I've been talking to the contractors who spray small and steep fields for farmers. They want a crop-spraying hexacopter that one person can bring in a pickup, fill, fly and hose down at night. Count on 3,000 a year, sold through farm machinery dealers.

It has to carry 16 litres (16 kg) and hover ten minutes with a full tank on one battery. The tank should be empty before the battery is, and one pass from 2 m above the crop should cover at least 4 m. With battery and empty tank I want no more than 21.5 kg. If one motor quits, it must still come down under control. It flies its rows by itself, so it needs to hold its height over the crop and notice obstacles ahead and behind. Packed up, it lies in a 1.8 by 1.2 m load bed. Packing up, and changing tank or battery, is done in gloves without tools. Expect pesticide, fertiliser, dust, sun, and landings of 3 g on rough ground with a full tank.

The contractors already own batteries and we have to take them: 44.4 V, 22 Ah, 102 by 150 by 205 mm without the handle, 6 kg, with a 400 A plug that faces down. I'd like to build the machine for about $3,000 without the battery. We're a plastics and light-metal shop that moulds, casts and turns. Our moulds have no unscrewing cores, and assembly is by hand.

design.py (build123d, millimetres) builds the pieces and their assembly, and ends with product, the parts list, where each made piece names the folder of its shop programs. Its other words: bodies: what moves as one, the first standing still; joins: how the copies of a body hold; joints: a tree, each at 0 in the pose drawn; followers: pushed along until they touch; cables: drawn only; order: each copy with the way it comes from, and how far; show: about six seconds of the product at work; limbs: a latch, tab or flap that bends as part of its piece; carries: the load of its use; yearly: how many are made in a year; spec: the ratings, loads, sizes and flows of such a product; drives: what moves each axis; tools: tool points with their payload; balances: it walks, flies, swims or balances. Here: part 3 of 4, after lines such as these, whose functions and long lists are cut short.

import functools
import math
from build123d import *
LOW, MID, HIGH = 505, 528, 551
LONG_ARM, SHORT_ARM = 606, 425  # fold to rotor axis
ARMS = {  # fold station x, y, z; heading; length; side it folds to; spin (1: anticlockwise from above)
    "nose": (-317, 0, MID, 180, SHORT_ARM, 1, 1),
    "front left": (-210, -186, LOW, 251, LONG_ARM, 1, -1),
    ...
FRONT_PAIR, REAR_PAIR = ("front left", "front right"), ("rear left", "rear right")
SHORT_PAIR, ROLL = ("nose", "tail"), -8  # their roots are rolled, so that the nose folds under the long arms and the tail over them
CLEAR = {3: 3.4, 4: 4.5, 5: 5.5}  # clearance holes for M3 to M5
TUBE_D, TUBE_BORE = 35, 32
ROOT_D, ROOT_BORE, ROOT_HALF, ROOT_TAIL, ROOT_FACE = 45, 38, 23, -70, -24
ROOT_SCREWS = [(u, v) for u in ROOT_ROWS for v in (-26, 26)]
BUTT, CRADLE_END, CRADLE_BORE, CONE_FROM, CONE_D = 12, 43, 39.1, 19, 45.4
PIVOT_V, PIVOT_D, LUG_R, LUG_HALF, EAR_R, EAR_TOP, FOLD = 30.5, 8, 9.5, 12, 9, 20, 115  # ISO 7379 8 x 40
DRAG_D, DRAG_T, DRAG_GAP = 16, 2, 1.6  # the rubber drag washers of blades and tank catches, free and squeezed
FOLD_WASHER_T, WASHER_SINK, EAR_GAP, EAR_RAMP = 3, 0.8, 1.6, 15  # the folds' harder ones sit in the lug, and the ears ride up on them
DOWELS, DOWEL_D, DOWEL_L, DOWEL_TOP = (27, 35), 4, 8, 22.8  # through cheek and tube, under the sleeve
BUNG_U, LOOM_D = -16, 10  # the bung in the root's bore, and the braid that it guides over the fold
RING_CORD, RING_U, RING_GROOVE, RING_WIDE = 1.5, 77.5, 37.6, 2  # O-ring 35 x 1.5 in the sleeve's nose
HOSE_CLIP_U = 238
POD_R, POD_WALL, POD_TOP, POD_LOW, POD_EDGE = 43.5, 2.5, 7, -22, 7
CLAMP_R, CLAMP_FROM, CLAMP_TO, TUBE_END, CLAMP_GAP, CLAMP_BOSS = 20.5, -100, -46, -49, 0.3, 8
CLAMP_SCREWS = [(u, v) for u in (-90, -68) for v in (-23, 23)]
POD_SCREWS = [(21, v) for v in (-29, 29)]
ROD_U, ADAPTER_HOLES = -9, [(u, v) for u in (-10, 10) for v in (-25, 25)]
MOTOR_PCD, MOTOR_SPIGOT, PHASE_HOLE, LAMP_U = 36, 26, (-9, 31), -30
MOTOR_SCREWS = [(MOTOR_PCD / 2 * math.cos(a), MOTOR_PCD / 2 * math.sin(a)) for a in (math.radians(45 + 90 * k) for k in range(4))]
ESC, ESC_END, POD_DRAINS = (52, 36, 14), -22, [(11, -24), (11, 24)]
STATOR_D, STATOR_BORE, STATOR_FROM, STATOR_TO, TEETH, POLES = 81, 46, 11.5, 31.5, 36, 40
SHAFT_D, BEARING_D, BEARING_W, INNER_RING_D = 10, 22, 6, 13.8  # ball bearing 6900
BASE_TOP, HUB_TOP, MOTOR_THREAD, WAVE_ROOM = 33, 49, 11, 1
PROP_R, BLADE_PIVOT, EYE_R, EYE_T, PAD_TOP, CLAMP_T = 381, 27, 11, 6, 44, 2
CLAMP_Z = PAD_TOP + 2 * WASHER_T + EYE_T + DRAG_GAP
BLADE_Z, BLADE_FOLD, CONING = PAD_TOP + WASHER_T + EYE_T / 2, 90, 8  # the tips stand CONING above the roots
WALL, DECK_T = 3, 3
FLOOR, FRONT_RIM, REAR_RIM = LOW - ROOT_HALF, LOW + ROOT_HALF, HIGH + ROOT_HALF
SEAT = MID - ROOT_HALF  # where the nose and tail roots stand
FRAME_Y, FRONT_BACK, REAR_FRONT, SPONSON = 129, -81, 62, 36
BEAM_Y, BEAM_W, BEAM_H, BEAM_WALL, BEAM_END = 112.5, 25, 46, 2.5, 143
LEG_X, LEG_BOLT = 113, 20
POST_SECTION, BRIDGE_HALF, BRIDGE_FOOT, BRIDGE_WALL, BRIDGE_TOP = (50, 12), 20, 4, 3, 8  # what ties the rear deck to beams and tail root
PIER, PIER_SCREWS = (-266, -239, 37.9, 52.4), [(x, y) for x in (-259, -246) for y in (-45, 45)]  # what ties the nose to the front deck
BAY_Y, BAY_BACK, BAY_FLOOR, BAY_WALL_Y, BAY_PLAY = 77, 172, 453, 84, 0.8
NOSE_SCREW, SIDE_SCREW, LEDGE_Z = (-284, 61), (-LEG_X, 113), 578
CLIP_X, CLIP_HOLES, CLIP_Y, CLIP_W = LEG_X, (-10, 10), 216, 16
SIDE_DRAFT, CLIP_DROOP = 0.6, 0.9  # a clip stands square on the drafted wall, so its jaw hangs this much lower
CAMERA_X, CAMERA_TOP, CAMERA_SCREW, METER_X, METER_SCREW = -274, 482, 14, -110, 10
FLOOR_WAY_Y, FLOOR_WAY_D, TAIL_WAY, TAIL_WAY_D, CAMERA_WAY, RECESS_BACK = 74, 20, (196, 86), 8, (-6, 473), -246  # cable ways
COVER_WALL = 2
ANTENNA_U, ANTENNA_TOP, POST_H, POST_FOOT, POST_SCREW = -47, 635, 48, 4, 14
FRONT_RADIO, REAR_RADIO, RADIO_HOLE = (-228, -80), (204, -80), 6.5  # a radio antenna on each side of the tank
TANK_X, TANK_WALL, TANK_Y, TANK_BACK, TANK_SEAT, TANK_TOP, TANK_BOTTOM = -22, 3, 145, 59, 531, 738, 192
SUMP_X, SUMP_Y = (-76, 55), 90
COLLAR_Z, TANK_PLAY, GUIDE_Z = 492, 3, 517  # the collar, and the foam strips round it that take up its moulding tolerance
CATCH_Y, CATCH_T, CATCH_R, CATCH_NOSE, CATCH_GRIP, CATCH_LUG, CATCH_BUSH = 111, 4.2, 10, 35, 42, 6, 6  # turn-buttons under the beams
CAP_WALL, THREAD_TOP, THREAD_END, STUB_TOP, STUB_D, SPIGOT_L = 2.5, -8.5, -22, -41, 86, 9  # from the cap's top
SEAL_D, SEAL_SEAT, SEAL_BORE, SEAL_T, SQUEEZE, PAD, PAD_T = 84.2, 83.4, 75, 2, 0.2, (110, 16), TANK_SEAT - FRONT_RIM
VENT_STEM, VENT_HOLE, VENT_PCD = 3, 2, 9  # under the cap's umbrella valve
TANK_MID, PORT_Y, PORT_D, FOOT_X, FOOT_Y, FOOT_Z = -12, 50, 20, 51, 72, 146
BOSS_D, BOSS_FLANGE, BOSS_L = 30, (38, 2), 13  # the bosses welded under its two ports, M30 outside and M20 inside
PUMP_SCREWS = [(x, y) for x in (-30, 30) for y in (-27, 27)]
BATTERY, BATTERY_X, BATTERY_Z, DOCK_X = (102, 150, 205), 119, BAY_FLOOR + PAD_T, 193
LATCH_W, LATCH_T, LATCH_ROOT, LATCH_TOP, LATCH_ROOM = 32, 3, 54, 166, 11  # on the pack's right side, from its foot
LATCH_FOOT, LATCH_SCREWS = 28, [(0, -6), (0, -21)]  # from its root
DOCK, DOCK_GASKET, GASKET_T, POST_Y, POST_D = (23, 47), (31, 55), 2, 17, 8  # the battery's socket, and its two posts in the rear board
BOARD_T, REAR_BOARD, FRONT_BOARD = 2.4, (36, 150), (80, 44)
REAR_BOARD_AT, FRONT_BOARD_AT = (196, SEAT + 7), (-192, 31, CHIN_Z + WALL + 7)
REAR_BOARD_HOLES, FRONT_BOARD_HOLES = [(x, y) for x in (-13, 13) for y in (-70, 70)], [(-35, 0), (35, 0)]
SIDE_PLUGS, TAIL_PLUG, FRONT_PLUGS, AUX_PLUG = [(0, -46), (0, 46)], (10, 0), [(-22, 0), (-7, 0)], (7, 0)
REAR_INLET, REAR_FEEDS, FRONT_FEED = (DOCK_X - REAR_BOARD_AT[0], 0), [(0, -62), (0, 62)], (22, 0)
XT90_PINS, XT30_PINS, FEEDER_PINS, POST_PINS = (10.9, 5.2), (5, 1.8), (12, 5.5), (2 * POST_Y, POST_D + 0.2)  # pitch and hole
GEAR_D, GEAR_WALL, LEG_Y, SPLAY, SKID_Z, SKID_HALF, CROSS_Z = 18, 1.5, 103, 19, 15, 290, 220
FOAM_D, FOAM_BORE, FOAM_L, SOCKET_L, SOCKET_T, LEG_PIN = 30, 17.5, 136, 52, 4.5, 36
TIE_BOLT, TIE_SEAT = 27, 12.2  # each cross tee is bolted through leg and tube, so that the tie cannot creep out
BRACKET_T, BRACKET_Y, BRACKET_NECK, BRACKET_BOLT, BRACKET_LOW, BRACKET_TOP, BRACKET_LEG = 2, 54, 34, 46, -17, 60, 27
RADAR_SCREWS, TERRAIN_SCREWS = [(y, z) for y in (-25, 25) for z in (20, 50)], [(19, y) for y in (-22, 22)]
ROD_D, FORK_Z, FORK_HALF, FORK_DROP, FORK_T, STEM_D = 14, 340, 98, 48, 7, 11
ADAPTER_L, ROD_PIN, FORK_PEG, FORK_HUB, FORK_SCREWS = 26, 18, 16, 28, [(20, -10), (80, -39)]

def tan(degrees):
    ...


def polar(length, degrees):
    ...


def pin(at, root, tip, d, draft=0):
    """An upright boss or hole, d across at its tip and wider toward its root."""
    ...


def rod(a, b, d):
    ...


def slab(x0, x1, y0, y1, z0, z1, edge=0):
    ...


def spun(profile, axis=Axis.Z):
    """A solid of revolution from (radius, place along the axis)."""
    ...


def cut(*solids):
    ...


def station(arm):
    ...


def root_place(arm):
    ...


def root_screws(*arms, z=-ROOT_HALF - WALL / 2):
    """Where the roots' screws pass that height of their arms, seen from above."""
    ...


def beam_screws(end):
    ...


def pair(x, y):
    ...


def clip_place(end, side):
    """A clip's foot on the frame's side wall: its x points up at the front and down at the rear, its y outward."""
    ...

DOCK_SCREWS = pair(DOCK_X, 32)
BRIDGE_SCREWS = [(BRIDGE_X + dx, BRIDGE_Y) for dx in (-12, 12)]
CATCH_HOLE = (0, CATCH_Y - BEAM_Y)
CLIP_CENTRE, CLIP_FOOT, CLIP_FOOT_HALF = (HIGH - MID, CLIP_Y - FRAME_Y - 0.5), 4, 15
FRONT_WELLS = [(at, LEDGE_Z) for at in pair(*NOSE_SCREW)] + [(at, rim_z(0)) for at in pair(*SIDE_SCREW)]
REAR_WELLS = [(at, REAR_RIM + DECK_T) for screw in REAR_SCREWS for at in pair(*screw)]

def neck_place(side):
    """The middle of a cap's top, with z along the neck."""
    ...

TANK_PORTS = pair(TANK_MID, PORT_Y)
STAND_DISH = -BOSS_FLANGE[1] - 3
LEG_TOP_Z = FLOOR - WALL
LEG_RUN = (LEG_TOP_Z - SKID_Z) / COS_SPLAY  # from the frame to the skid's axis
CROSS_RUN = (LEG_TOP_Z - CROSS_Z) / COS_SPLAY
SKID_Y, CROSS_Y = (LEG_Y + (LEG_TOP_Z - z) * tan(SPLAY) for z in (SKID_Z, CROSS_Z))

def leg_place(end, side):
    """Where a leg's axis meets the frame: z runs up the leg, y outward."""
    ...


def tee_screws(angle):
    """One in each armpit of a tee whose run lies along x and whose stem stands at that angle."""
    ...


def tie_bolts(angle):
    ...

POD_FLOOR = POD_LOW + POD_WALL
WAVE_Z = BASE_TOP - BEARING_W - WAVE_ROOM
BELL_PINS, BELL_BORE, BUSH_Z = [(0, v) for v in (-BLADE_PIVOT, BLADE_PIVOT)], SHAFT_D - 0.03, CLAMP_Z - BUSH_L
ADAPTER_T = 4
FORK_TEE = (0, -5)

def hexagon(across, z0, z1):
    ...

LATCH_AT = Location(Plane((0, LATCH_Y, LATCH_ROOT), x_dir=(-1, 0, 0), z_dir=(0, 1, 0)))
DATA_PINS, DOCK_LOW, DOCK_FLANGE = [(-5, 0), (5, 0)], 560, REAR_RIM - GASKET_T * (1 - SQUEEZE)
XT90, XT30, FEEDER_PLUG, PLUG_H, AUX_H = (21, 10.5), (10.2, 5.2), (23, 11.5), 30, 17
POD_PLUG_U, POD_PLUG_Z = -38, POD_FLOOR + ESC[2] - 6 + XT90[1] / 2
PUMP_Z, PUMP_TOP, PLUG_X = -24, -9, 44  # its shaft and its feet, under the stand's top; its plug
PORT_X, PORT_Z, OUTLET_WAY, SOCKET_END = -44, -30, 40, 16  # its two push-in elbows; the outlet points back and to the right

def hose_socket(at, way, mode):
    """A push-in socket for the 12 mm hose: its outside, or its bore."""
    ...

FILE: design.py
def make_pump():
    ports = [((PORT_X, -PORT_Y, PORT_Z), (1, 0, 0)), ((PORT_X, PORT_Y, PORT_Z), (*polar(1, OUTLET_WAY), 0))]
    with BuildPart() as p:
        add([slab(-54, -14, -22, 22, -44, -4, 4), rod((-16, 0, PUMP_Z), (54, 0, PUMP_Z), 40),
             slab(-36, 36, -32, 32, PUMP_TOP - 3, PUMP_TOP) - slab(-23, 23, -40, 40, -20, 0)])
        add([rod((PORT_X, -PORT_Y - 9, PORT_Z), (PORT_X, PORT_Y + 9, PORT_Z), 18), *(s for port in ports for s in hose_socket(*port, Mode.ADD))])
        add(rod((PLUG_X, 0, PUMP_Z), (PLUG_X, 34, PUMP_Z), 14) - rod((0, 0, PUMP_Z), (60, 0, PUMP_Z), 38))  # the waterproof plug of its leads
        cut(rod((4, 0, PUMP_Z), (54, 0, PUMP_Z), 36), rod((-34, 0, PUMP_Z), (4, 0, PUMP_Z), 8.05),
            rod((PORT_X, -PORT_Y - 5, PORT_Z), (PORT_X, PORT_Y + 5, PORT_Z), 9))
        cut(*(s for port in ports for s in hose_socket(*port, Mode.SUBTRACT)), *(pin(at, PUMP_TOP - 3, PUMP_TOP, CLEAR[4]) for at in PUMP_SCREWS))
    return p.part


def make_pump_rotor():
    with BuildPart() as p:
        add(spun([(0, -33.9), (4, -33.9), (4, 4.1), (17.5, 4.1), (17.5, 52), (0, 52)], Axis.X))
    return p.part


PORT_SEAL = 1.5
PORT_GAP = PORT_SEAL * (1 - SQUEEZE)


def make_port_boss():
    """Spin-welded under the tank's floor, which lies on z = 0."""
    (flange, thick), r = BOSS_FLANGE, BOSS_D / 2
    with BuildPart() as p:
        add(spun([(PORT_D / 2, TANK_WALL), (r - 2, TANK_WALL), (r - 2, 0), (flange / 2, 0), (flange / 2, -thick), (r, -thick), (r, -BOSS_L),
                  (PORT_D / 2, -BOSS_L)]))
    return p.part


FITTING_Z, FITTING_HEAD, FITTING_THREAD = TANK_BOTTOM - BOSS_L - PORT_GAP, 4, 14


def port_fitting(top):
    """An M20 plug that screws into a boss from outside; z = 0 is its head's sealing face, and all above the thread passes through it."""
    head = [hexagon(27, -FITTING_HEAD, -1), pin((0, 0), -1, 0, BOSS_D)]
    return [*head, spun([(0, 0), (PORT_D / 2, 0), (PORT_D / 2, FITTING_THREAD), *top, (0, top[-1][1])])]


def make_tank_outlet():
    with BuildPart() as p:
        add(port_fitting([(8.5, FITTING_THREAD), (8.5, 40), (6, 43)]))
        cut(pin((0, 0), 0, 38, 9), pin((0, 0), -FITTING_HEAD, 6, 12), *(Rot(0, 0, a) * slab(-20, 20, -1.5, 1.5, 17, 36) for a in (0, 60, 120)))
    return p.part


def make_outlet_elbow():
    """Its stem goes into the outlet, whose coordinates it has."""
    z = TANK_BOTTOM + PORT_Z - FITTING_Z
    with BuildPart() as p:
        add([pin((0, 0), -FITTING_HEAD, 6, 12), pin((0, 0), z - 9, -FITTING_HEAD, 18), *hose_socket((0, 0, z), (-1, 0, 0), Mode.ADD)])
        cut(pin((0, 0), z - 5, 6, 9), *hose_socket((0, 0, z), (-1, 0, 0), Mode.SUBTRACT))
    return p.part


def make_level_switch():
    with BuildPart() as p:
        add(port_fitting([(4, FITTING_THREAD), (4, 24), (8.5, 24), (8.5, 42), (4, 42), (4, 48)]))
    return p.part


def make_port_nut():
    with BuildPart() as p:
        add(hexagon(36, 0, 6))
        cut(pin((0, 0), 0, 6, BOSS_D))
    return p.part


COUPLING_L = 34


def make_hose_coupling():
    """Its stem goes into the pump's outlet, whose mouth lies on x = 0. Parted, each half shuts: the tank's here, the hose's beyond the collar."""
    with BuildPart() as p:
        add(spun([(4, -8), (6, -8), (6, 0), (9, 0), (9, 10), (10.5, 10), (10.5, 20), (8.5, 20), (8.5, COUPLING_L), (6, COUPLING_L),
                  (6, COUPLING_L - 8), (4, COUPLING_L - 8)], Axis.X))
    return p.part


def make_vent_valve():
    """Its umbrella lies under the cap's air holes: it lets air in as the tank drains, and no liquid out."""
    with BuildPart() as p:
        add(spun([(0, -1.5), (2, -1.3), (7, 0), (7, 0.5), (VENT_STEM / 2, 0.5), (VENT_STEM / 2, 3), (VENT_STEM / 2 + 0.6, 3), (1, 6), (0, 6)]))
    return p.part


METER_INLET = (0, 14, -14)


def make_flow_meter():
    """Hangs from z = 0; the inlet points to +y, the outlet down."""
    with BuildPart() as p:
        add([pin((0, 0), -22, 0, 30), rod((0, 0, -14), METER_INLET, 17), *hose_socket(METER_INLET, (0, 1, 0), Mode.ADD), pin((0, 0), -30, -22, 14)])
        cut(rod((0, 0, -14), METER_INLET, 8), *hose_socket(METER_INLET, (0, 1, 0), Mode.SUBTRACT), pin((0, 0), -30, -20, 8), pin((0, 0), -20, -9, 14))
        cut(*(pin(at, -7, 0, 3) for at in pair(0, METER_SCREW)))
    return p.part


def make_stem_tee():
    with BuildPart() as p:
        add([rod((0, -20, 0), (0, 20, 0), 14), pin((0, 0), 0, 10, 12), pin((0, 0), 10, 18, 8)])
        cut(rod((0, -20, 0), (0, 20, 0), 8), pin((0, 0), 0, 18, 6))
    return p.part


def make_fork_tee():
    """Its lug lies on z = 0; the inlet points to +y."""
    with BuildPart() as p:
        add([rod((-19, 12, 8), (19, 12, 8), 13), rod((0, 12, 8), (0, 36, 8), 12.8), slab(-5, 5, -5, 9, 0, 3), slab(-4, 4, 6, 12, 2, 6)])
        cut(rod((-19, 12, 8), (19, 12, 8), 8), rod((0, 12, 8), (0, 36, 8), 7.9), pin((0, 0), 0, 3, 3.2))
    return p.part


def make_nozzle():
    """A stem that the fork grips, a body with its anti-drip valve to one side, and a bayonet for the cap."""
    with BuildPart() as p:
        add(spun([(0, -60), (7, -60), (7, -50), (8.5, -50), (8.5, -24), (7.5, -20), (7.5, -14.3), (STEM_D / 2, -14.3), (STEM_D / 2, 13.3),
                  (0, 13.3)]))
        add(Pos(0, 0, -36) * spun([(0, 0), (8, 0), (8, 13), (13, 14), (13, 24), (8, 30), (6, 35), (0, 35)], Axis.X))
        cut(pin((0, 0), -60, 14, 5), pin((0, 0), 3, 14, 7))
    return p.part


def make_nozzle_cap():
    with BuildPart() as p:
        add([spun([(0, -80), (4.5, -80), (5.5, -74), (9, -74), (11, -68), (11, -53), (0, -53)]), slab(-2, 2, -14, 14, -77, -60, 1)])
        cut(pin((0, 0), -60, -53, 14), pin((0, 0), -78, -60, 5), slab(-4, 4, -0.5, 0.5, -81, -77))
    return p.part


ELBOW_Z = 25


def make_hose_elbow():
    with BuildPart() as p:
        add([pin((0, 0), 4, 13.3, 7), pin((0, 0), 13.3, ELBOW_Z + 6, 12), rod((0, 0, ELBOW_Z), (-9, 0, ELBOW_Z), 11)])
        cut(pin((0, 0), 4, ELBOW_Z + 2, 5), rod((0, 0, ELBOW_Z), (-12, 0, ELBOW_Z), 8))
    return p.part


HOSE_DROP = 23.5


def make_hose_clip():
    with BuildPart() as p:
        add([rod((-4, 0, 0), (4, 0, 0), TUBE_D + 4), rod((-4, 0, -HOSE_DROP), (4, 0, -HOSE_DROP), 12)])
        cut(rod((-4, 0, 0), (4, 0, 0), TUBE_D), rod((-4, 0, -HOSE_DROP), (4, 0, -HOSE_DROP), 8.4))
    return p.part


def make_grommet(hole):
    """For a wall that lies under z = 0."""
    r = hole / 2
    with BuildPart() as p:
        add(spun([(r - 2, 1.5), (r + 1.5, 1.5), (r + 1.5, 0), (r, 0), (r, -WALL), (r + 0.6, -WALL), (r - 0.4, -WALL - 2), (r - 2, -WALL - 2)]))
    return p.part


def make_root_bung():
    """A cup, pushed into the root's tapered bore: it keeps spray out of the frame, and the loom on the fold's middle."""
    r, loom = ROOT_BORE / 2, LOOM_D / 2
    with BuildPart() as p:
        add(spun([(loom, 8), (loom, 2), (loom + 2, 2), (loom + 2, 6.5), (r - 2.2, 6.5), (r - 2, 0), (r, 0), (r - 0.2, 8)]))
    return p.part


def make_skid_plug():
    with BuildPart() as p:
        add(spun([(0, -12), (GEAR_D / 2 - GEAR_WALL - 0.5, -12), (GEAR_D / 2 - GEAR_WALL + 0.04, -11), (GEAR_D / 2 - GEAR_WALL + 0.04, 0), (11, 0),
                  (11, 2), (9, 3), (0, 3)]))
    return p.part


# ======== Where each copy stands, on which body, and at which step it goes in
# Screws that go into metal are set with thread-locking compound; where they pass plastic, which it crazes, they have a dry locking patch.
AT, BODIES, JOINS, ORDER = {}, {"frame": []}, [], []
UP, DOWN = (0, 0, 1), (0, 0, -1)
FLIP, ALONG_X = Rot(180, 0, 0), Rot(0, 90, 0)


def put(piece, place, body="frame"):
    AT.setdefault(piece, []).append(place)
    BODIES.setdefault(body, []).append(name := f"{piece}-{len(AT[piece])}")
    return name


def point(place, *local):
    return [round(v, 3) for v in (place * Pos(*local)).position]


def heading(place, *local):
    return [round(v, 5) for v in ((place * Pos(*local)).position - place.position).normalized()]


def step(copies, way=None, travel=80):
    return {"put": [copies] if isinstance(copies, str) else copies, **({"from": list(way), "travel": travel} if way else {})}


def fasten(piece, places, body="frame", travel=70):
    """A step for fasteners that go in side by side, each along its own z."""
    return step([put(piece, place, body) for place in places], heading(places[0], *UP), travel)


def group(name, steps, way, travel=100):
    return [{"group": name, "steps": steps}, step("@" + name, way, travel)]


def join(a, b, how):
    JOINS.append([a, b, how])


def lay_board(name, piece, place, plugs, holes):
    board = put(piece, place)
    sockets = [put(plug, place * Pos(*at, BOARD_T) * turn) for plug, at, turn in plugs]
    JOINS.extend([socket, board, "solder"] for socket in sockets)
    return [*group(name, [step(board), step(sockets, UP, 60)], UP, 160), fasten("Tapping screw 2.9x9.5", [place * Pos(*at, BOARD_T) for at in holes])]


def lay_limiters(frame, places, piece="Limiter"):
    sleeves = fasten(piece, places, travel=8)
    JOINS.extend([sleeve, frame, "press"] for sleeve in sleeves["put"])  # knurled
    return sleeves


def lay_frame():
    front = put("Front frame", Pos())
    steps = [step(front), inserts := fasten("Insert M3", [Pos(*at, LEDGE_Z) for at in pair(*NOSE_SCREW)])]
    JOINS.extend([insert, front, "press"] for insert in inserts["put"])  # knurled and melted in
    x, y, z = FRONT_BOARD_AT
    for side in (-1, 1):
        steps += lay_board(f"front board {side + 2}", "Front power board", Pos(x, side * y, z),
                           [*(("Motor plug", at, Pos()) for at in FRONT_PLUGS), ("Auxiliary plug", AUX_PLUG, Pos()), ("Feeder plug", FRONT_FEED, Pos())],
                           FRONT_BOARD_HOLES)
    meter, tee = put("Flow meter", Pos(METER_X, 0, LEG_TOP_Z)), put("Stem tee", Pos(METER_X, 0, LEG_TOP_Z - 40))
    join(tee, meter, "press")  # a push-in collet holds the stem
    steps += [step(meter, DOWN), fasten("Screw M3x8", [Pos(*at, FLOOR) for at in pair(METER_X, METER_SCREW)]), step(tee, DOWN)]
    steps += [*lay_beam(-1), *lay_beam(1), step(put("Rear frame", Pos()), (1, 0, 0), 100), *lay_sockets()]
    large, small = fasten("Large grommet", [Pos(*at, FLOOR) for at in pair(METER_X, FLOOR_WAY_Y)]), fasten("Small grommet", [Pos(*TAIL_WAY, SEAT)])
    JOINS.extend([*([grommet, front, "snap"] for grommet in large["put"]), [small["put"][0], "Rear frame-1", "snap"]])
    steps += [large, small]
    steps += lay_board("rear board", "Rear power board", Pos(REAR_BOARD_AT[0], 0, REAR_BOARD_AT[1]),
                       [*(("Motor plug", at, Rot(0, 0, -90)) for at in SIDE_PLUGS), ("Motor plug", TAIL_PLUG, Pos()),
                        ("Battery socket", REAR_INLET, Pos(0, 0, -REAR_BOARD_AT[1] - BOARD_T))], REAR_BOARD_HOLES)
    steps.append(lay_limiters(front, [Pos(*at, FRONT_RIM - WALL) for at in PIER_SCREWS]))
    for arm, row in ARMS.items():
        root = root_place(arm)
        casting, bung = put("Arm root", root * Rot(90 - 90 * row[5], 0, 0)), put("Root bung", root * Pos(BUNG_U, 0, 0) * ALONG_X)
        join(bung, casting, "press")
        steps += [lay_limiters(front if row[0] < 0 else "Rear frame-1", [root * Pos(*at, -ROOT_HALF - WALL) for at in ROOT_SCREWS]),
                  *group(f"{arm} root", [step(casting), step(bung, heading(root, -1, 0, 0))], heading(root, 1, 0, 0) if arm in SHORT_PAIR else UP, 120),
                  {"put": [put("Flange screw M5x12", root * Pos(*at, -ROOT_HALF - WALL) * FLIP) for at in ROOT_SCREWS],
                   "path": [[round(14 * v, 3) for v in heading(root, *DOWN)], [0, 0, -60]]}]
    return steps + [*lay_bridge("Tail bridge", "tail"), *lay_clips(),
                    step([put("Deck post", Pos(LEG_X, side * BEAM_Y, FRONT_RIM)) for side in (-1, 1)], UP)]


def lay_bridge(piece, arm):
    return [step(put(piece, Pos()), UP), fasten("Screw M5x12", [root_place(arm) * Pos(*at, ROOT_HALF + BRIDGE_FOOT) for at in ROOT_SCREWS], travel=30)]

def lay_decks():
    """They go on once the feeders and the arms' leads are plugged in, and lift off again with every plug in place."""
    tops = [*(Pos(*at, REAR_RIM + DECK_T) for at in BRIDGE_SCREWS), *(Pos(*at, FRONT_RIM + DECK_T) for at in beam_screws(-1)),
            *(Pos(*at, ARMS[arm][2] + ROOT_HALF + DECK_T) for arm in FRONT_PAIR + REAR_PAIR for at in root_screws(arm))]
    return [step(put("Dock gasket", Pos(DOCK_X, 0, DOCK_FLANGE)), UP),
            step([put("Front deck", Pos(0, 0, FRONT_RIM)), put("Rear deck", Pos(0, 0, REAR_RIM))], UP),
            fasten("Screw M5x12", tops), fasten("Screw M5x60", [Pos(*at, REAR_RIM + DECK_T) for at in beam_screws(1)]),
            fasten("Screw M3x10", [Pos(*at, REAR_RIM + DECK_T) for at in DOCK_SCREWS]), *lay_bridge("Nose bridge", "nose"),
            fasten("Flange screw M5x16", [Pos(*at, FRONT_RIM - WALL) * FLIP for at in PIER_SCREWS], travel=100)]


def lay_beam(side):
    place = beam_place(side)
    beam, blocks = put("Side beam", place), [put("Beam block", place * Pos(end * LEG_X, 0, 0)) for end in (-1, 1)]
    JOINS.extend([piece, beam, "glue"] for piece in blocks)
    nut = put("Rivet nut M5", catch_place(side))
    join(nut, beam, "crimp")
    ends = [step(piece, heading(place, end, 0, 0)) for piece, end in zip(blocks, (-1, 1))]
    return group(f"beam {side + 2}", [step(beam), *ends, step(nut, DOWN, 20)], UP)


CORNERS = [(end, side) for end in (-1, 1) for side in (-1, 1)]


def lay_clips():
    steps = []
    for end, side in CORNERS:
        place = clip_place(end, side)
        steps.append(step(put("Arm clip", place), heading(place, 0, 1, 0)))
        if end < 0:  # into the beam's block
            steps.append(fasten("Screw M4x16", [Pos(x - CLIP_X, point(place, LOW - MID, CLIP_FOOT, 0)[1], LOW + CLIP_DROOP) * Rot(-90 * side, 0, 0)
                                                for x in CLIP_HOLES], travel=30))
        else:
            steps += [fasten("Screw M4x14", [place * Pos(LOW - MID, CLIP_FOOT, z) * Rot(-90, 0, 0) for z in CLIP_HOLES], travel=30),
                      fasten("Locknut M4", [place * Pos(LOW - MID, -WALL, z) * Rot(90, 0, 0) for z in CLIP_HOLES], travel=12)]
    return steps


def lay_tee(place, other, pieces, screws, held):
    """Two halves round two tubes; screws: for each, the half that it passes and where."""
    halves = [put(piece, at) for piece, at in zip(pieces, (place, other))]
    JOINS.extend([half, piece, "clamp"] for half in halves for piece in held)
    return [*(step(half, heading(at, *UP), 30) for half, at in zip(halves, (place, other))),
            *(fasten("Tapping screw 3.5x13", [at * Pos(*spot, 5)], travel=20) for at, spot in screws)]


def lay_sockets():
    """Their screws also tie the frames to the beams, and clamp a long limiter each against the beam."""
    return [*(lay_limiters(frame, [Pos(*at, FLOOR) * FLIP for at in beam_screws(end)], "Long limiter")
              for end, frame in ((-1, "Front frame-1"), (1, "Rear frame-1"))),
            step([put("Leg socket", leg_place(end, side)) for end, side in CORNERS], DOWN),
            fasten("Flange screw M5x16", [Pos(*at, LEG_TOP_Z - SOCKET_T) * FLIP for end in (-1, 1) for at in beam_screws(end)])]


def lay_gear():
    steps, legs, socket_r = [], {}, GEAR_D / 2 + 3 + (SOCKET_L - LEG_PIN + 3.5) * tan(0.6)
    for end, side in CORNERS:
        place = leg_place(end, side)
        legs[end, side] = put("Leg", place)
        out = place * Pos(0, 0, -LEG_PIN) * Rot(0, 90 * end * side, 0)
        steps += [step(legs[end, side], heading(place, *DOWN)), fasten("Screw M4x30", [out * Pos(0, 0, socket_r)], travel=35),
                  fasten("Locknut M4", [out * Pos(0, 0, -socket_r) * FLIP], travel=10)]
    for end in (-1, 1):
        cross = put("Cross tube", Pos(end * LEG_X, 0, CROSS_Z) * Rot(90, 0, 0))
        steps.append(step(cross, (end, 0, 0)))
        for side in (-1, 1):
            place = leg_place(end, side) * Pos(0, 0, -CROSS_RUN) * Location(Plane((0, 0, 0), x_dir=(0, 0, 1), z_dir=(1, 0, 0)))
            steps += lay_tee(place, place * Rot(0, 180, 0), ("Cross tee front", "Cross tee back"), [(place, at) for at in tee_screws(90 - SPLAY)],
                             (legs[end, side], cross))
            steps += [fasten("Screw M4x30", [place * Pos(*at, TIE_SEAT) for at in tie_bolts(90 - SPLAY)], travel=35),
                      fasten("Locknut M4", [place * Pos(*at, -TIE_SEAT) * FLIP for at in tie_bolts(90 - SPLAY)], travel=10)]
        place = Pos(end * LEG_X, 0, CROSS_Z) * Rot(0, 0, 90 + 90 * end)
        back = -GEAR_D / 2 - BRACKET_T
        radar = [step(put("Radar bracket", place)), step(put("Radar", place * Pos(back, 0, 0)), (end, 0, 0)),
                 fasten("Screw M3x8", [place * Pos(-GEAR_D / 2, y, z) * ALONG_X for y, z in RADAR_SCREWS])]
        if end < 0:
            radar += [step(put("Terrain radar", place * Pos(0, 0, BRACKET_LOW)), DOWN),
                      fasten("Screw M3x8", [place * Pos(*at, BRACKET_LOW + BRACKET_T) for at in TERRAIN_SCREWS])]
        steps += [*group(f"radar {end + 2}", radar, (end, 0, 0)),
                  fasten("Screw M4x25", [place * Pos(back, y, 0) * Rot(0, -90, 0) for y in (-BRACKET_BOLT, BRACKET_BOLT)]),
                  fasten("Locknut M4", [place * Pos(GEAR_D / 2, y, 0) * ALONG_X for y in (-BRACKET_BOLT, BRACKET_BOLT)], travel=20)]
    for side in (-1, 1):
        skid = put("Skid", Pos(0, side * SKID_Y, SKID_Z) * Rot(side * SPLAY, 0, 0) * ALONG_X)
        steps.append(step(skid, (0, side, 0)))
        for end in (-1, 1):
            place = leg_place(end, side) * Pos(0, 0, -LEG_RUN) * Rot(90, 0, 0)
            other = place * Rot(0, 180, 0)
            steps += lay_tee(place, other, ("Skid tee half",) * 2, [(at, tee_screws(90)[0]) for at in (place, other)], (legs[end, side], skid))
            tip = Pos(end * SKID_HALF, side * SKID_Y, SKID_Z) * Rot(0, 90 * end, 0)
            sleeve, plug = put("Skid sleeve", tip * Pos(0, 0, -FOAM_L)), put("Skid plug", tip)
            JOINS.extend([[sleeve, skid, "press"], [plug, skid, "press"]])  # the foam is stretched on, and the plug has ribs
            steps += [step(sleeve, (end, 0, 0), 150), step(plug, (end, 0, 0), 30)]
    return steps


def pod(arm):
    return station(arm) * Pos(ARMS[arm][4], 0, 0)


def fork_place(arm):
    """The fork's middle: x along the arm, y up, z toward the nose."""
    return pod(arm) * Pos(ROD_U, 0, FORK_Z - LOW) * Rot(0, 0, 90 - 90 * ARMS[arm][5]) * Rot(90, 0, 0)


def lay_motor(arm):
    at, fixed, turning = pod(arm), f"{arm} arm", f"{arm} rotor"
    base, core, winding = (put(piece, at, fixed) for piece in ("Motor base", "Stator core", "Winding"))
    bell, magnets, shaft = (put(piece, at, turning) for piece in ("Motor bell", "Magnet ring", "Motor shaft"))
    lower, upper = ([put("Bearing outer ring", at * Pos(0, 0, z), fixed), put("Bearing inner ring", at * Pos(0, 0, z), turning)]
                    for z in (POD_TOP, BASE_TOP - BEARING_W))
    JOINS.extend([[core, base, "glue"], [magnets, bell, "glue"], [shaft, bell, "press"], [lower[0], base, "press"]])
    return [step(base), step([core, winding], UP, 40), step(lower, DOWN, 20),
            step(put("Bearing spacer", at * Pos(0, 0, POD_TOP + BEARING_W), turning), UP, 30),
            step(put("Wave washer", at * Pos(0, 0, WAVE_Z), fixed), UP, 20), step(upper, UP, 20),
            *group(f"{arm} bell", [step(bell), step(magnets, DOWN, 30), step(shaft, UP, 60)], UP, 50),
            step(put("Shaft washer", at * Pos(0, 0, POD_TOP - 1), turning), DOWN, 20),
            fasten("Screw M4x10", [at * Pos(0, 0, POD_TOP - 1) * FLIP], turning),
            step(put("Motor mount", at, fixed), DOWN, 40),
            fasten("Screw M4x12", [at * Pos(*spot, POD_TOP - POD_WALL) * FLIP for spot in MOTOR_SCREWS], fixed)]


def lay_fork(arm):
    body, top, at = f"{arm} arm", pod(arm) * Pos(ROD_U, 0, POD_LOW), fork_place(arm)
    other = at * Rot(0, 180, 0)
    across, adapter_r = top * Pos(0, 0, -ROD_PIN) * ALONG_X, ROD_D / 2 + 2.5 + (ADAPTER_L - ROD_PIN + 2.9) * tan(3)
    spray_rod = put("Spray rod", top, body)
    steps = [step(put("Rod adapter", top, body), DOWN), fasten("Screw M3x10", [top * Pos(*spot, -ADAPTER_T) * FLIP for spot in ADAPTER_HOLES], body),
             step(spray_rod, DOWN), fasten("Screw M3x25", [across * Pos(0, 0, adapter_r)], body),
             fasten("Locknut M3", [across * Pos(0, 0, -adapter_r) * FLIP], body, 10)]
    halves, nozzles = [put("Fork half", place, body) for place in (other, at)], []
    steps.append(step(halves[0], heading(other, *UP), 30))
    for side in (-1, 1):
        end = at * Pos(side * FORK_HALF, -FORK_DROP, 0) * Rot(-90, 0, 0) * Rot(0, 0, 90 - 90 * side)
        nozzle, tip, elbow = (put(piece, end, body) for piece in ("Nozzle", "Nozzle cap", "Hose elbow"))
        JOINS.extend([[tip, nozzle, "press"], [elbow, nozzle, "press"]])  # a bayonet and a push-in collet
        nozzles.append(nozzle)
        steps += group(f"{arm} nozzle {side + 2}", [step(nozzle), step(tip, DOWN, 30), step(elbow, UP, 30)], heading(at, *UP), 40)
    JOINS.extend([half, piece, "clamp"] for half in halves for piece in (spray_rod, *nozzles))
    steps += [step(halves[1], heading(at, *UP), 30), *(fasten("Tapping screw 2.9x13", [place * Pos(*spot, FORK_T) for spot in FORK_SCREWS], body)
                                                       for place in (at, other))]
    lug = at * Pos(*FORK_TEE, ROD_D / 2 + 3)
    return steps + [step(put("Fork tee", lug, body), heading(at, *UP), 30), fasten("Tapping screw 2.9x9.5", [lug * Pos(0, 0, 3)], body)]


def blade_place(arm, side):
    return pod(arm) * Pos(0, side * BLADE_PIVOT, BLADE_Z) * Rot(0, 0, 90 * side)


def lay_arm(arm):
    length, side = ARMS[arm][4:6]
    root, at, body = root_place(arm), pod(arm), f"{arm} arm"
    out, pivot = heading(root, 1, 0, 0), root * Pos(0, side * PIVOT_V, 0)
    hand, number = root * Rot(90 - 90 * side, 0, 0), list(ARMS).index(arm) + 1
    knuckle, arm_tube = put("Knuckle", hand, body), put("Long arm tube" if length == LONG_ARM else "Short arm tube", hand, body)
    dowels = fasten("Dowel", [hand * Pos(u, DOWEL_TOP - DOWEL_L, 0) * Rot(-90, 0, 0) for u in DOWELS], body, 20)
    washers = [fasten("Fold washer", [pivot * turn * Pos(0, 0, LUG_HALF - WASHER_SINK)], travel=12) for turn in (Pos(), FLIP)]
    sleeve, ring = (put(piece, root * ALONG_X * Pos(0, 0, u), f"{arm} sleeve") for piece, u in (("Lock sleeve", 0), ("Sleeve ring", RING_U)))
    JOINS.extend([*([piece, knuckle, "glue"] for piece in (arm_tube, *dowels["put"])),
                  *([washer["put"][0], f"Arm root-{number}", "press"] for washer in washers)])
    steps = [*washers, *group(f"{arm} tube", [step(knuckle), step(arm_tube, out, 60), dowels], out),
             fasten("Pivot screw", [pivot * Pos(0, 0, EAR_TOP)], body, 60), fasten("Washer M6", [pivot * Pos(0, 0, -EAR_TOP) * FLIP], body, 20),
             fasten("Locknut M6", [pivot * Pos(0, 0, -EAR_TOP - 1.6) * FLIP], body, 20),
             *group(f"{arm} sleeve", [step(sleeve), {"put": [ring], "in_place": "opened"}], out, length)]
    if arm in FRONT_PAIR:
        steps.append(step(clip := put("Hose clip", root * Pos(HOSE_CLIP_U, 0, 0), body), out, length - HOSE_CLIP_U))
        join(clip, arm_tube, "clamp")
    steps += group(f"{arm} motor", lay_motor(arm), UP)
    cover, controller, lamp = put("Pod cover", at, body), put("Speed controller", at * Pos(ESC_END + ESC[0] / 2, 0, POD_FLOOR), body), put("Pod lamp",
        at * Pos(LAMP_U, 0, POD_LOW), body)
    plug = put("Pod plug", at * Pos(POD_PLUG_U + PLUG_H, 0, POD_PLUG_Z) * Rot(0, -90, 180), body)
    JOINS.extend([[controller, cover, "glue"], [lamp, cover, "glue"], [plug, controller, "glue"]])  # heat-conducting silicone
    steps += [*group(f"{arm} pod", [step(cover), step(controller, UP, 40), step(plug, UP, 30), step(lamp, DOWN, 20)], DOWN),
              fasten("Cap screw M4x16", [at * Pos(*spot, CLAMP_BOSS) for spot in CLAMP_SCREWS], body),
              fasten("Cap screw M3x10", [at * Pos(*spot, -3) * FLIP for spot in POD_SCREWS], body)]
    return steps + (lay_fork(arm) if arm in FRONT_PAIR else [])


def lay_propeller(arm):
    body, piece = f"{arm} rotor", "Blade CCW" if ARMS[arm][6] > 0 else "Blade CW"

    def on_pins(name, z):
        return fasten(name, [pod(arm) * Pos(*spot, z) for spot in BELL_PINS], body, 30)

    return [on_pins("Blade bush", BUSH_Z), on_pins("Blade washer", PAD_TOP),
            step([put(piece, blade_place(arm, side), f"{arm} blade {k + 1}") for k, side in enumerate((-1, 1))], UP, 40),
            on_pins("Blade washer", BLADE_Z + EYE_T / 2), on_pins("Drag washer", CLAMP_Z - DRAG_GAP),
            step(put("Blade clamp", pod(arm) * Pos(0, 0, CLAMP_Z) * Rot(0, 0, 90), body), UP, 30),
            on_pins("Screw M5x20", CLAMP_Z + CLAMP_T)]


DECK_TOP = FRONT_RIM + DECK_T
MODULES = {"Flight controller": ((-160, 0), (62, 54, 18)), "Power module": ((-168, 64), (54, 36, 16)), "Receiver": ((-168, -56), (50, 36, 14)),
           "Satellite receiver": ((-168, -96), (44, 32, 14))}


def lay_electronics():
    modules = [put(piece, Pos(*at, DECK_TOP)) for piece, (at, size) in MODULES.items()]
    JOINS.extend([module, "Front deck-1", "glue"] for module in modules)  # double-sided damping tape
    steps = [step(modules, UP), step(put("Camera", Pos(CAMERA_X, 0, CAMERA_TOP)), DOWN),
             fasten("Tapping screw 3.5x13", [Pos(*at, CAMERA_TOP - 4) * FLIP for at in pair(CAMERA_X, CAMERA_SCREW)])]
    for arm in FRONT_PAIR:
        foot = station(arm) * Pos(ANTENNA_U, 0, DECK_TOP - LOW)
        post, antenna = put("Antenna post", foot), put("Antenna", foot * Pos(0, 0, POST_H))
        join(antenna, post, "glue")
        steps += [step(post, UP), fasten("Screw M3x8", [foot * Pos(*at, POST_FOOT) for at in pair(0, POST_SCREW)]), step(antenna, UP)]
    radios = fasten("Radio antenna", [Pos(*FRONT_RADIO, DECK_TOP), Pos(*REAR_RADIO, REAR_RIM + DECK_T)])
    cover, seal = put("Front cover", Pos()), put("Rim seal", Pos())
    JOINS.extend([*([radio, deck, "glue"] for radio, deck in zip(radios["put"], ("Front deck-1", "Rear deck-1"))), [seal, cover, "glue"]])
    return steps + [radios, *group("front cover", [step(cover), step(seal, DOWN, 20)], UP, 150), step(put("Rear cover", Pos()), UP, 150),
                    fasten("Cap screw M3x5", [Pos(*at, z + COVER_WALL) for at, z in FRONT_WELLS + REAR_WELLS])]


CATCHES = ((-1, "left catch"), (1, "right catch"))


def lay_tank():
    pads = [put("Tank pad", Pos(TANK_MID, side * BEAM_Y, FRONT_RIM)) for side in (-1, 1)]
    JOINS.extend([pad, f"Side beam-{k + 1}", "glue"] for k, pad in enumerate(pads))  # self-adhesive
    lean = tan(SIDE_DRAFT)
    walls = {"Side beam-1": ((TANK_MID, BEAM_W / 2 - BEAM_Y), (0, 1, 0)), "Side beam-2": ((TANK_MID, BEAM_Y - BEAM_W / 2), (0, -1, 0)),
             "Front frame-1": ((FRONT_BACK + (GUIDE_Z - FLOOR) * lean, 0), (1, 0, -lean)),
             "Rear frame-1": ((REAR_FRONT + (REAR_RIM - GUIDE_Z) * lean, 0), (-1, 0, -lean))}
    guides = []
    for wall, (spot, way) in walls.items():
        guide = put("Tank guide", Location(Plane((*spot, GUIDE_Z), x_dir=(way[1], way[0], 0), z_dir=way)))
        guides.append(step(guide, UP))
        join(guide, wall, "glue")  # self-adhesive
    at = Pos(TANK_MID, 0, TANK_BOTTOM)

    def at_ports(piece, z, turn=Pos()):
        return [put(piece, Pos(*spot, z) * turn, "tank") for spot in TANK_PORTS]

    tank, bosses, stand = put("Tank", Pos(), "tank"), at_ports("Port boss", TANK_BOTTOM), put("Tank stand", at, "tank")
    inserts = fasten("Insert M4", [at * Pos(*spot, PUMP_TOP) * FLIP for spot in PUMP_SCREWS], "tank")
    JOINS.extend([*([boss, tank, "weld"] for boss in bosses), *([insert, stand, "press"] for insert in inserts["put"])])  # melted in
    steps = [step(tank), step(bosses, DOWN, 30), step(stand, DOWN), inserts, step(at_ports("Port nut", TANK_BOTTOM + STAND_DISH, FLIP), DOWN, 30)]
    for piece, spot, seal in zip(("Tank outlet", "Level switch"), TANK_PORTS, at_ports("Port seal", FITTING_Z)):
        steps += group(piece, [step(put(piece, Pos(*spot, FITTING_Z), "tank")), step(seal, UP, 60)], DOWN, 60)
    elbow, pipe = put("Outlet elbow", Pos(*TANK_PORTS[0], FITTING_Z), "tank"), put("Suction pipe", at * Pos(0, -PORT_Y, PORT_Z) * ALONG_X, "tank")
    coupling = put("Hose coupling", at * Pos(PORT_X, PORT_Y, PORT_Z) * Rot(0, 0, OUTLET_WAY) * Pos(SOCKET_END, 0, 0), "tank")
    pump = [put("Pump", at, "tank"), put("Pump rotor", at * Pos(0, 0, PUMP_Z), "pump rotor")]
    for stem, socket in ((elbow, "Tank outlet-1"), (pipe, elbow), (pipe, pump[0]), (coupling, pump[0])):
        join(stem, socket, "press")  # a push-in collet holds the stem
    steps += [*group("pump", [step(pump), step(pipe, (1, 0, 0), 12), step(elbow, (1, 0, 0), 12)], DOWN),
              fasten("Screw M4x10", [at * Pos(*spot, PUMP_TOP - 3) * FLIP for spot in PUMP_SCREWS], "tank"),
              step(coupling, (*polar(1, OUTLET_WAY), 0), 20)]
    for side, body in ((-1, "left cap"), (1, "right cap")):
        neck = neck_place(side) * Rot(0, 0, 90 - 90 * side)
        way = heading(neck, *UP)
        steps.append(step(collar := put("Filler neck", neck, "tank"), way, 30))
        join(collar, "Tank-1", "weld")
        cap, seal, vent = put("Cap", neck, body), put("Cap seal", neck * Pos(0, 0, -CAP_WALL - SEAL_T), body), put("Vent valve", neck, body)
        JOINS.extend([[vent, cap, "snap"], [seal, cap, "press"]])
        steps += group(body, [step(cap), step(seal, heading(neck, *DOWN), 40), step(vent, heading(neck, *DOWN), 40)], way, 50)
    return [step(pads, UP), *guides, *group("tank", steps, UP, 560), *(move for side, body in CATCHES for move in lay_catch(side, body))]


def beam_place(side):
    return Pos(0, side * BEAM_Y, LOW) * Rot(0, 0, 90 - 90 * side)


def catch_place(side):
    return beam_place(side) * Pos(*CATCH_HOLE, -BEAM_H / 2)


def lay_catch(side, body):
    """It turns on a bush, against the drag of a rubber washer."""
    at = catch_place(side)
    under = at * Pos(0, 0, -CATCH_BUSH) * FLIP
    return [fasten("Catch bush", [at * FLIP], travel=20),
            {**step(put("Tank catch", at, body), DOWN, 20), "turn": {"at": point(at, 0, 0, 0), "axis": list(UP), "angle": 90}},
            fasten("Drag washer", [under * Pos(0, 0, -DRAG_T)], travel=20), fasten("Large washer M5", [under], travel=20),
            fasten("Screw M5x16", [under * Pos(0, 0, 1)], travel=30)]


def lay_battery():
    pads = [put("Tank pad", Pos(BATTERY_X + dx, 0, BAY_FLOOR) * Rot(0, 0, 90)) for dx in (-40, 40)]
    JOINS.extend([pad, "Rear frame-1", "glue"] for pad in pads)  # self-adhesive
    at = Pos(BATTERY_X, 0, BATTERY_Z)
    pack = [step(put("Battery", at, "battery")), step(put("Battery latch", at * LATCH_AT, "battery"), (0, 1, 0), 30),
            fasten("Screw M3x10", [at * LATCH_AT * Pos(*screw, LATCH_T) for screw in LATCH_SCREWS], "battery")]
    return [step(pads, UP, 140), *group("battery", pack, UP, 240)]


ORDER += lay_frame() + lay_gear()
for name in ARMS:
    ORDER += lay_arm(name)
ORDER += lay_decks() + lay_electronics() + lay_tank() + lay_battery()
for name in ARMS:
    ORDER += lay_propeller(name)


# ======== Cables and hoses
RED, BLACK, GREY, HOSE = "#b3261e plastic", "black rubber", "#3a3b3e plastic", "clear"
FEEDER_D, POWER_D, PHASE_D, SIGNAL_D, COAX_D, MAIN_HOSE, BRANCH_HOSE, BEND = 6.5, 4, 3, 2.5, 2, 12, 8, 4  # BEND: radius in diameters
COIL_R, COIL_PITCH, COIL_TURNS, LOOM_ENDS = 13, 72, 3, (-36, 88)
CROSSED = ("tail", "rear left")  # their coils make half a turn more, so that plus meets the same pin in every pod
BEAM_LANE, THIN_LANE, SOCKET_Z = BEAM_Y - 6.2, BEAM_Y, DECK_TOP + 8  # feeders and signal leads lie side by side in the beams
CONTROLLER_FRONT, CONTROLLER_BACK = (MODULES["Flight controller"][0][0] + way * (MODULES["Flight controller"][1][0] / 2 - 3) for way in (-1, 1))


def lead(d, finish, *corners):
    """A cable through its corners, each of them rounded. A body's name among them carries the corners after it."""
    body, bodies, points = "frame", [], []
    for corner in corners:
        if isinstance(corner, str):
            body = corner
        else:
            bodies.append(body)
            points.append(Vector(corner))
    runs = [b - a for a, b in zip(points, points[1:])]
    wanted = [0, *(BEND * d * tan(a.get_angle(b) / 2) for a, b in zip(runs, runs[1:])), 0]
    share = [min(1, run.length / max(a + b, 1e-6)) for run, a, b in zip(runs, wanted, wanted[1:])]
    through = [(bodies[0], points[0], runs[0])]
    for k in range(1, len(runs)):
        reach, into, out = wanted[k] * min(share[k - 1], share[k]), runs[k - 1].normalized(), runs[k].normalized()
        angle = into.get_angle(out)
        middle = [(points[k] + (out - into).normalized() * reach * tan(angle / 4), into + out)] if angle > 60 else []
        through += [(bodies[k], at, way) for at, way in ((points[k] - into * reach, into), *middle, (points[k] + out * reach, out))]
    through.append((bodies[-1], points[-1], runs[-1]))
    kept = [through[0], *(b for a, b in zip(through, through[1:-1]) if min((b[1] - c[1]).length for c in (a, through[-1])) > d / 2), through[-1]]
    return {"d": d, "finish": finish, "through": [[body, [round(v, 2) for v in at], [round(v, 4) for v in way.normalized()]] for body, at,
                                                  way in kept]}


def over_fold(arm, v, z):
    root = station(arm)
    return [point(root, LOOM_ENDS[0], v, z), point(root, BUTT - 6, v, z), f"{arm} arm", point(root, BUTT + 6, v, z), point(root, LOOM_ENDS[1], v, z)]


def along_arm(arm, v, z, end_v):
    """Through root, fold and tube to the pod's plug. The coil in the tube pays out what the fold takes, and draws it back."""
    root, at, start = station(arm), pod(arm), math.degrees(math.atan2(z, v))
    quarters, first = 4 * COIL_TURNS + 2 * (arm in CROSSED), LOOM_ENDS[1] + 6 + COIL_PITCH / 4
    coil = [point(root, first + COIL_PITCH * COIL_TURNS * k / quarters, *polar(COIL_R, start + 90 * k)) for k in range(quarters + 1)]
    return [*over_fold(arm, v, z), *coil, *(point(at, POD_PLUG_U - back, end_v, POD_PLUG_Z) for back in (22, 0))]


def through_beam(side, z, way, lane=BEAM_LANE):
    return [(-way * (BEAM_END + 16), side * lane, z), (way * (BEAM_END + 16), side * lane, z)]


def over_feeders(side, high, z):
    """Over the feeders, and down into the front end of a beam."""
    return [(-BEAM_END - 24, side * 84, high), (-BEAM_END - 19, side * THIN_LANE, high + 1), (-BEAM_END + 6, side * THIN_LANE, z)]


def motor_power(arm):
    """Plus and minus, from a board's plug; the tail's plug has an angled cap."""
    side, root, out = math.copysign(1, ARMS[arm][1] or -1), station(arm), []
    for way, colour in ((1, RED), (-1, BLACK)):
        off, top = way * XT90_PINS[0] / 2, (FRONT_BOARD_AT[2] if ARMS[arm][0] < 0 else REAR_BOARD_AT[1]) + BOARD_T + PLUG_H
        if arm == "nose":
            x, y, hand = FRONT_BOARD_AT[0] + FRONT_PLUGS[0][0], off - FRONT_BOARD_AT[1], -way
            start = [(x, y, top), (x, y, top + 12), (x - 4, off - 8, MID - 5), point(root, ROOT_TAIL + 4, 2.5 * hand, -2)]
        elif arm in FRONT_PAIR:
            x, y, hand = FRONT_BOARD_AT[0] + FRONT_PLUGS[1][0], side * FRONT_BOARD_AT[1] + off, -way
            start = [(x, y, top), (x, y, LOW + 2.5 - side * way * 3), point(root, ROOT_TAIL - 16, 3 * hand, -side * way * 2)]
        elif arm == "tail":
            x, hand = REAR_BOARD_AT[0] + TAIL_PLUG[0] + XT90[1] / 2, way
            start = [(x, off, top - 9), (x + 12, off, top - 9)]
        else:
            x, y, hand = REAR_BOARD_AT[0] + off, side * SIDE_PLUGS[1][1], -side * way
            start = [(x, y, top), (x, y, top + 15), (x - 6, side * (88 + way * 3), HIGH + 8), point(root, ROOT_TAIL - 10 + way * 3, 4 * hand, 0)]
        out.append(lead(POWER_D, colour, *start, *along_arm(arm, 2 * hand, -1, -off)))
    return out


def motor_signal(arm):
    """A CAN pair from the controller's front sockets: throttle out, speed and current back."""
    side = math.copysign(1, ARMS[arm][1] or -1)
    y, z = {"nose": (0, 4), "tail": (-5, 0)}.get(arm, (side * (15 if arm in FRONT_PAIR else 10), 1))
    start = [(CONTROLLER_FRONT, y, SOCKET_Z + z)]
    if arm == "nose":
        start += [(CONTROLLER_FRONT - 25, y, SOCKET_Z + z), (CONTROLLER_FRONT - 45, y, MID + 4)]
    else:
        low = FRONT_RIM - (13 if arm in FRONT_PAIR else 8 if arm == "tail" else 4.5)
        start += [(CONTROLLER_FRONT - 16, y, SOCKET_Z + z), (CONTROLLER_FRONT - 16, y, low)]
        if arm in FRONT_PAIR:
            start += [point(station(arm), ROOT_TAIL - 30, 0, 9)]
        else:
            lane = through_beam(side, LOW + (5 if arm == "tail" else 10), 1, THIN_LANE)
            start += [*over_feeders(side, low, lane[0][2]), (BEAM_END + 5, *lane[1][1:])]
            start += ([(184, -108, 546), (216, -88, 546), (214, -40, 540), (208, -25, MID + 2), (222, -11, MID + 3), (236, 0, MID + 4)] if arm == "tail" else
                      [(160, side * 113, 530), (152, side * 97, HIGH - 4), point(station(arm), ROOT_TAIL - 6, 0, 7)])
    return lead(SIGNAL_D, GREY, *start, *along_arm(arm, 0, 2.2, 0))


def pod_leads(arm):
    """The braid over the fold, three phases up to the winding, and the lamp's lead."""
    at, body, (u, v), z = pod(arm), f"{arm} arm", PHASE_HOLE, POD_FLOOR + 5
    return [lead(LOOM_D, BLACK, *over_fold(arm, 0, 0)),
            *(lead(PHASE_D, BLACK, body, point(at, u + du, ESC[1] / 2, z), point(at, u + du, v + 1, z), point(at, u + du, v + 1, STATOR_FROM - 2.5))
              for du in (-3.1, 0, 3.1)),
            lead(1.2, GREY, body, *(point(at, *spot, POD_FLOOR + 1) for spot in ((ESC_END, 8.5), (LAMP_U, 8.5), (LAMP_U, 4))))]


def supply_leads():
    """The feeders are soldered to the rear board on the bench; their plugs pass through the beams."""
    z0, top, out = REAR_BOARD_AT[1] + BOARD_T, FRONT_BOARD_AT[2] + BOARD_T + PLUG_H, []
    for side in (-1, 1):
        for way, colour in ((1, RED), (-1, BLACK)):
            off, high, lane = way * FEEDER_PINS[0] / 2, LOW + 5.3 - side * way * 3.5, side * BEAM_LANE
            x, y, end = REAR_BOARD_AT[0] + off, side * REAR_FEEDS[1][1], (FRONT_BOARD_AT[0] + FRONT_FEED[0], side * FRONT_BOARD_AT[1] + off)
            out.append(lead(FEEDER_D, colour, (x, y, z0), (x, y, z0 + 23), (x, side * 103, z0 + 21.5 - side * way * 4.5),
                            (BEAM_END + 14 + side * way * 7, lane, high), (0, lane, high), (end[0] + 4, lane, high), (*end, high + 5), (*end, top)))
    return out


def data_leads():
    """From the battery's monitor to the controller, and from both radio antennas to the receiver."""
    (x, y), size = MODULES["Receiver"]
    front, back, z = x - size[0] / 2 + 3, x + size[0] / 2 - 3, SOCKET_Z - 1
    return [lead(SIGNAL_D, GREY, (DOCK_X - 8, DOCK[1] / 2, DOCK_LOW + 4), (DOCK_X - 12, 60, DOCK_LOW + 7), (DOCK_X - 12, 96, DOCK_LOW + 7),
                 (176, 106, 542), through_beam(1, LOW + 5, -1, THIN_LANE)[0], *over_feeders(1, FRONT_RIM - 8, LOW + 5)[::-1],
                 (METER_X - 4, 50, LOW + 15), (METER_X - 4, -2, LOW + 15), (METER_X - 4, -2, SOCKET_Z - 2), (CONTROLLER_BACK, -2, SOCKET_Z - 2)),
            lead(COAX_D, BLACK, (*FRONT_RADIO, FRONT_RIM - 2), (*FRONT_RADIO, FRONT_RIM - 12), (-210, -50, FRONT_RIM - 12), (-208, -36, FRONT_RIM),
                 (-208, y + 10, z + 1), (front, y + 10, z)),
            lead(COAX_D, BLACK, (*REAR_RADIO, REAR_RIM - 2), (*REAR_RADIO, REAR_RIM - 12), (196, -108, 552), (164, -116, 532),
                 (162, -THIN_LANE - 2, LOW - 4), through_beam(-1, LOW - 4, -1, THIN_LANE)[1], (-BEAM_END - 12, -84, LOW - 6),
                 (METER_X - 2, y - 10, LOW + 8), (METER_X - 2, y - 10, z), (back, y - 10, z))]


def to_controller(side, dx, dy, y, z):
    """Up through the floor's grommet and the deck's window, into the controller's rear sockets."""
    way = (METER_X + dx, side * FLOOR_WAY_Y + dy)
    return ["frame", (*way, FLOOR - 19), (*way, FLOOR + 14), (METER_X + 4 + dx, y, FRONT_RIM - 10), (METER_X + 4 + dx, y, SOCKET_Z + z),
            (CONTROLLER_BACK, y, SOCKET_Z + z)]


def up_leg(end, side):
    return [point(leg_place(end, side), 0, -GEAR_D / 2 - 2, -run) for run in (CROSS_RUN - 75, SOCKET_L + 25)]


def behind_tank(dx):
    """Up the tank's right side."""
    return [(TANK_MID + 26 + dx, SUMP_Y + 4, TANK_BOTTOM + PUMP_Z), (TANK_MID + 26 + dx, SUMP_Y + 4, CROSS_Z + 130 + dx),
            (-88, SUMP_Y + 4, FLOOR - 62 + dx)]


def from_pump(dx):
    """From the pump's plug, which is pulled before the tank lifts out."""
    return ["tank", (TANK_MID + PLUG_X + dx, 34, TANK_BOTTOM + PUMP_Z), (TANK_MID + PLUG_X + dx, 50, TANK_BOTTOM + PUMP_Z),
            *behind_tank(dx * 1.2)[:2], "frame", behind_tank(dx * 1.2)[2]]

def sensor_leads():
    def sockets(name, way, dy=0):
        (x, y), size = MODULES[name]
        return x + way * (size[0] / 2 - 3), y + dy, SOCKET_Z - 1

    aux_x, aux_y, aux_z = FRONT_BOARD_AT[0] + AUX_PLUG[0], FRONT_BOARD_AT[1], FRONT_BOARD_AT[2] + BOARD_T + AUX_H
    pump_z, radar_x, radar_top = TANK_BOTTOM + PUMP_Z, LEG_X + GEAR_D / 2 + BRACKET_T + 11, CROSS_Z + 64
    out = []
    for way, colour in ((1, RED), (-1, BLACK)):
        dy, inlet = way * XT30_PINS[0] / 2, sockets("Power module", -1, way * 3)
        out.append(lead(SIGNAL_D, colour, (aux_x, aux_y + dy, aux_z), (aux_x, aux_y + dy, LOW - 6 + way * 1.4), (aux_x - 4, 12, LOW - 3 + way * 1.4),
                        (-216 - way * 2, 14, LOW + 4), (-216 - way * 2, aux_y + dy, inlet[2]), (-216 - way * 2, *inlet[1:]), inlet))
        x, y = METER_X + way * 1.5 - 1, FLOOR_WAY_Y - 4.5
        out.append(lead(SIGNAL_D, BLACK, *from_pump(way * 3), (x, y, FLOOR - 24), (x, y, LOW - 1 + way * 1.4),
                        (-150, dy, LOW - 1 + way * 1.4), (aux_x, dy - 4, LOW - 6 - way * 1.4), (aux_x, dy - aux_y, LOW - 6 - way * 1.4),
                        (aux_x, dy - aux_y, aux_z)))
    fix = sockets("Satellite receiver", 1)
    out.append(lead(PHASE_D, BLACK, fix, (CONTROLLER_BACK + 8, fix[1], SOCKET_Z + 5), (CONTROLLER_BACK + 20, -44, SOCKET_Z + 10),
                    (CONTROLLER_BACK + 20, -16, SOCKET_Z + 5), (CONTROLLER_BACK, -16, SOCKET_Z + 4)))
    for name, side in (("Power module", 1), ("Receiver", -1)):
        start = sockets(name, 1, -side * 8)
        out.append(lead(SIGNAL_D, GREY, start, (CONTROLLER_BACK + 14, start[1], SOCKET_Z + 3), (CONTROLLER_BACK + 14, side * 20, SOCKET_Z + 4),
                        (CONTROLLER_BACK, side * 20, SOCKET_Z + 4)))
    video, twelve = sockets("Receiver", -1), (sockets("Power module", 1, 4), sockets("Receiver", 1))
    out.append(lead(SIGNAL_D, RED, twelve[0], *((METER_X - 9, y, SOCKET_Z - 2) for x, y, z in twelve), twelve[1]))
    out.append(lead(SIGNAL_D, GREY, (CAMERA_X + 20, *CAMERA_WAY), (-226, *CAMERA_WAY), (-226, -36, LOW + 5), (-222, -38, video[2]),
                    (-218, *video[1:]), video))
    for arm in FRONT_PAIR:
        side, foot = math.copysign(1, ARMS[arm][1]), station(arm) * Pos(ANTENNA_U, 0, DECK_TOP - LOW)
        inlet = sockets("Satellite receiver", -1, side * 6)
        across = [(-204, 90, SOCKET_Z + 12), (-204, -60, SOCKET_Z + 12)] if side > 0 else []
        out.append(lead(COAX_D, BLACK, point(foot, 1, 0, POST_H - 8), point(foot, 3, 0, 4.6), point(foot, -24, 0, 4.6), *across,
                        (-204, *inlet[1:]), inlet))
    return out + [
        lead(SIGNAL_D, GREY, *from_pump(0), *to_controller(1, -1, 4.5, 19, -2)),
        lead(SIGNAL_D, GREY, "tank", (TANK_MID, PORT_Y, FITTING_Z - FITTING_HEAD), (TANK_MID, PORT_Y, pump_z - 6), (TANK_MID + 20, PORT_Y + 8, pump_z - 6),
             *behind_tank(-8)[:2], "frame", behind_tank(-8)[2], *to_controller(1, 4, 0, 14, -2)),
        lead(SIGNAL_D, GREY, (METER_X, -15, FLOOR - 19), (METER_X, 4 - FLOOR_WAY_Y, FLOOR - 19), *to_controller(-1, 0, 4, -6, -2)[2:]),
        lead(PHASE_D, BLACK, (-radar_x, -38, radar_top - 20), (-radar_x, -120, radar_top - 20), *up_leg(-1, -1), *to_controller(-1, 4, 2, -11, 3)),
        lead(PHASE_D, BLACK, (-radar_x, 36, CROSS_Z - 27), (-radar_x, 150, CROSS_Z - 27), (-radar_x, 168, CROSS_Z + 25), *up_leg(-1, 1),
             *to_controller(1, -5, 1, 8, -2)),
        lead(PHASE_D, BLACK, (radar_x, 38, radar_top - 20), (radar_x, 120, radar_top - 20), *up_leg(1, 1), (*TAIL_WAY, FLOOR - 12),
             (*TAIL_WAY, SEAT + 14), (180, 90, SEAT + 14), (164, 94, LOW - 9), (BEAM_END + 10, THIN_LANE, LOW - 9), (-BEAM_END - 14, THIN_LANE, LOW - 10),
             (-BEAM_END - 14, 98, LOW - 15), (-BEAM_END - 8, 70, LOW - 4), (METER_X + 6, 60, LOW), (METER_X + 6, 2, LOW + 10),
             (METER_X + 6, 2, SOCKET_Z + 3), (CONTROLLER_BACK, 2, SOCKET_Z + 3))]


def hoses():
    z, x, meter, grip = TANK_BOTTOM + PORT_Z, TANK_MID + PORT_X, LEG_TOP_Z + METER_INLET[2], SOCKET_END - 8
    outlet = [Vector(x, PORT_Y, z) + Vector(*polar(COUPLING_L + reach, OUTLET_WAY)) for reach in (grip, 82)]
    out = [lead(MAIN_HOSE, HOSE, "tank", *outlet, (TANK_MID + 6, SUMP_Y + 14, CROSS_Z + 80), "frame", (METER_X + 22, SUMP_Y + 10, meter - 135),
                (METER_X + 2, 76, meter - 90), (METER_X, 78, meter), (METER_X, METER_INLET[1] + grip, meter))]
    for arm in FRONT_PAIR:
        side, turn, root, fork, body = math.copysign(1, ARMS[arm][1]), ARMS[arm][5], station(arm), fork_place(arm), f"{arm} arm"
        tee_z, tee_y = ROD_D / 2 + 11, FORK_TEE[1] + 12
        out.append(lead(BRANCH_HOSE, HOSE, (METER_X, side * 20, LEG_TOP_Z - 40), (METER_X, side * 40, LEG_TOP_Z - 40),
                        (METER_X - 52, side * 76, LEG_TOP_Z - 38), point(root, -60, turn * 6, -33), body,
                        point(root, 84, turn * 4, -31), point(root, HOSE_CLIP_U - 100, 0, -HOSE_DROP), point(root, HOSE_CLIP_U + 200, 0, -HOSE_DROP),
                        point(fork, -turn * 70, LOW - FORK_Z - 34, tee_z), point(fork, 0, 80, tee_z), point(fork, 0, tee_y + 16, tee_z)))
        out += [lead(BRANCH_HOSE, HOSE, body,
                     *(point(fork, way * x, y, z) for x, y, z in ((12, tee_y, tee_z), (38, tee_y, tee_z), (FORK_HALF - 26, ELBOW_Z - FORK_DROP, 0),
                         (FORK_HALF - 4, ELBOW_Z - FORK_DROP, 0)))) for way in (-1, 1)]
    return out
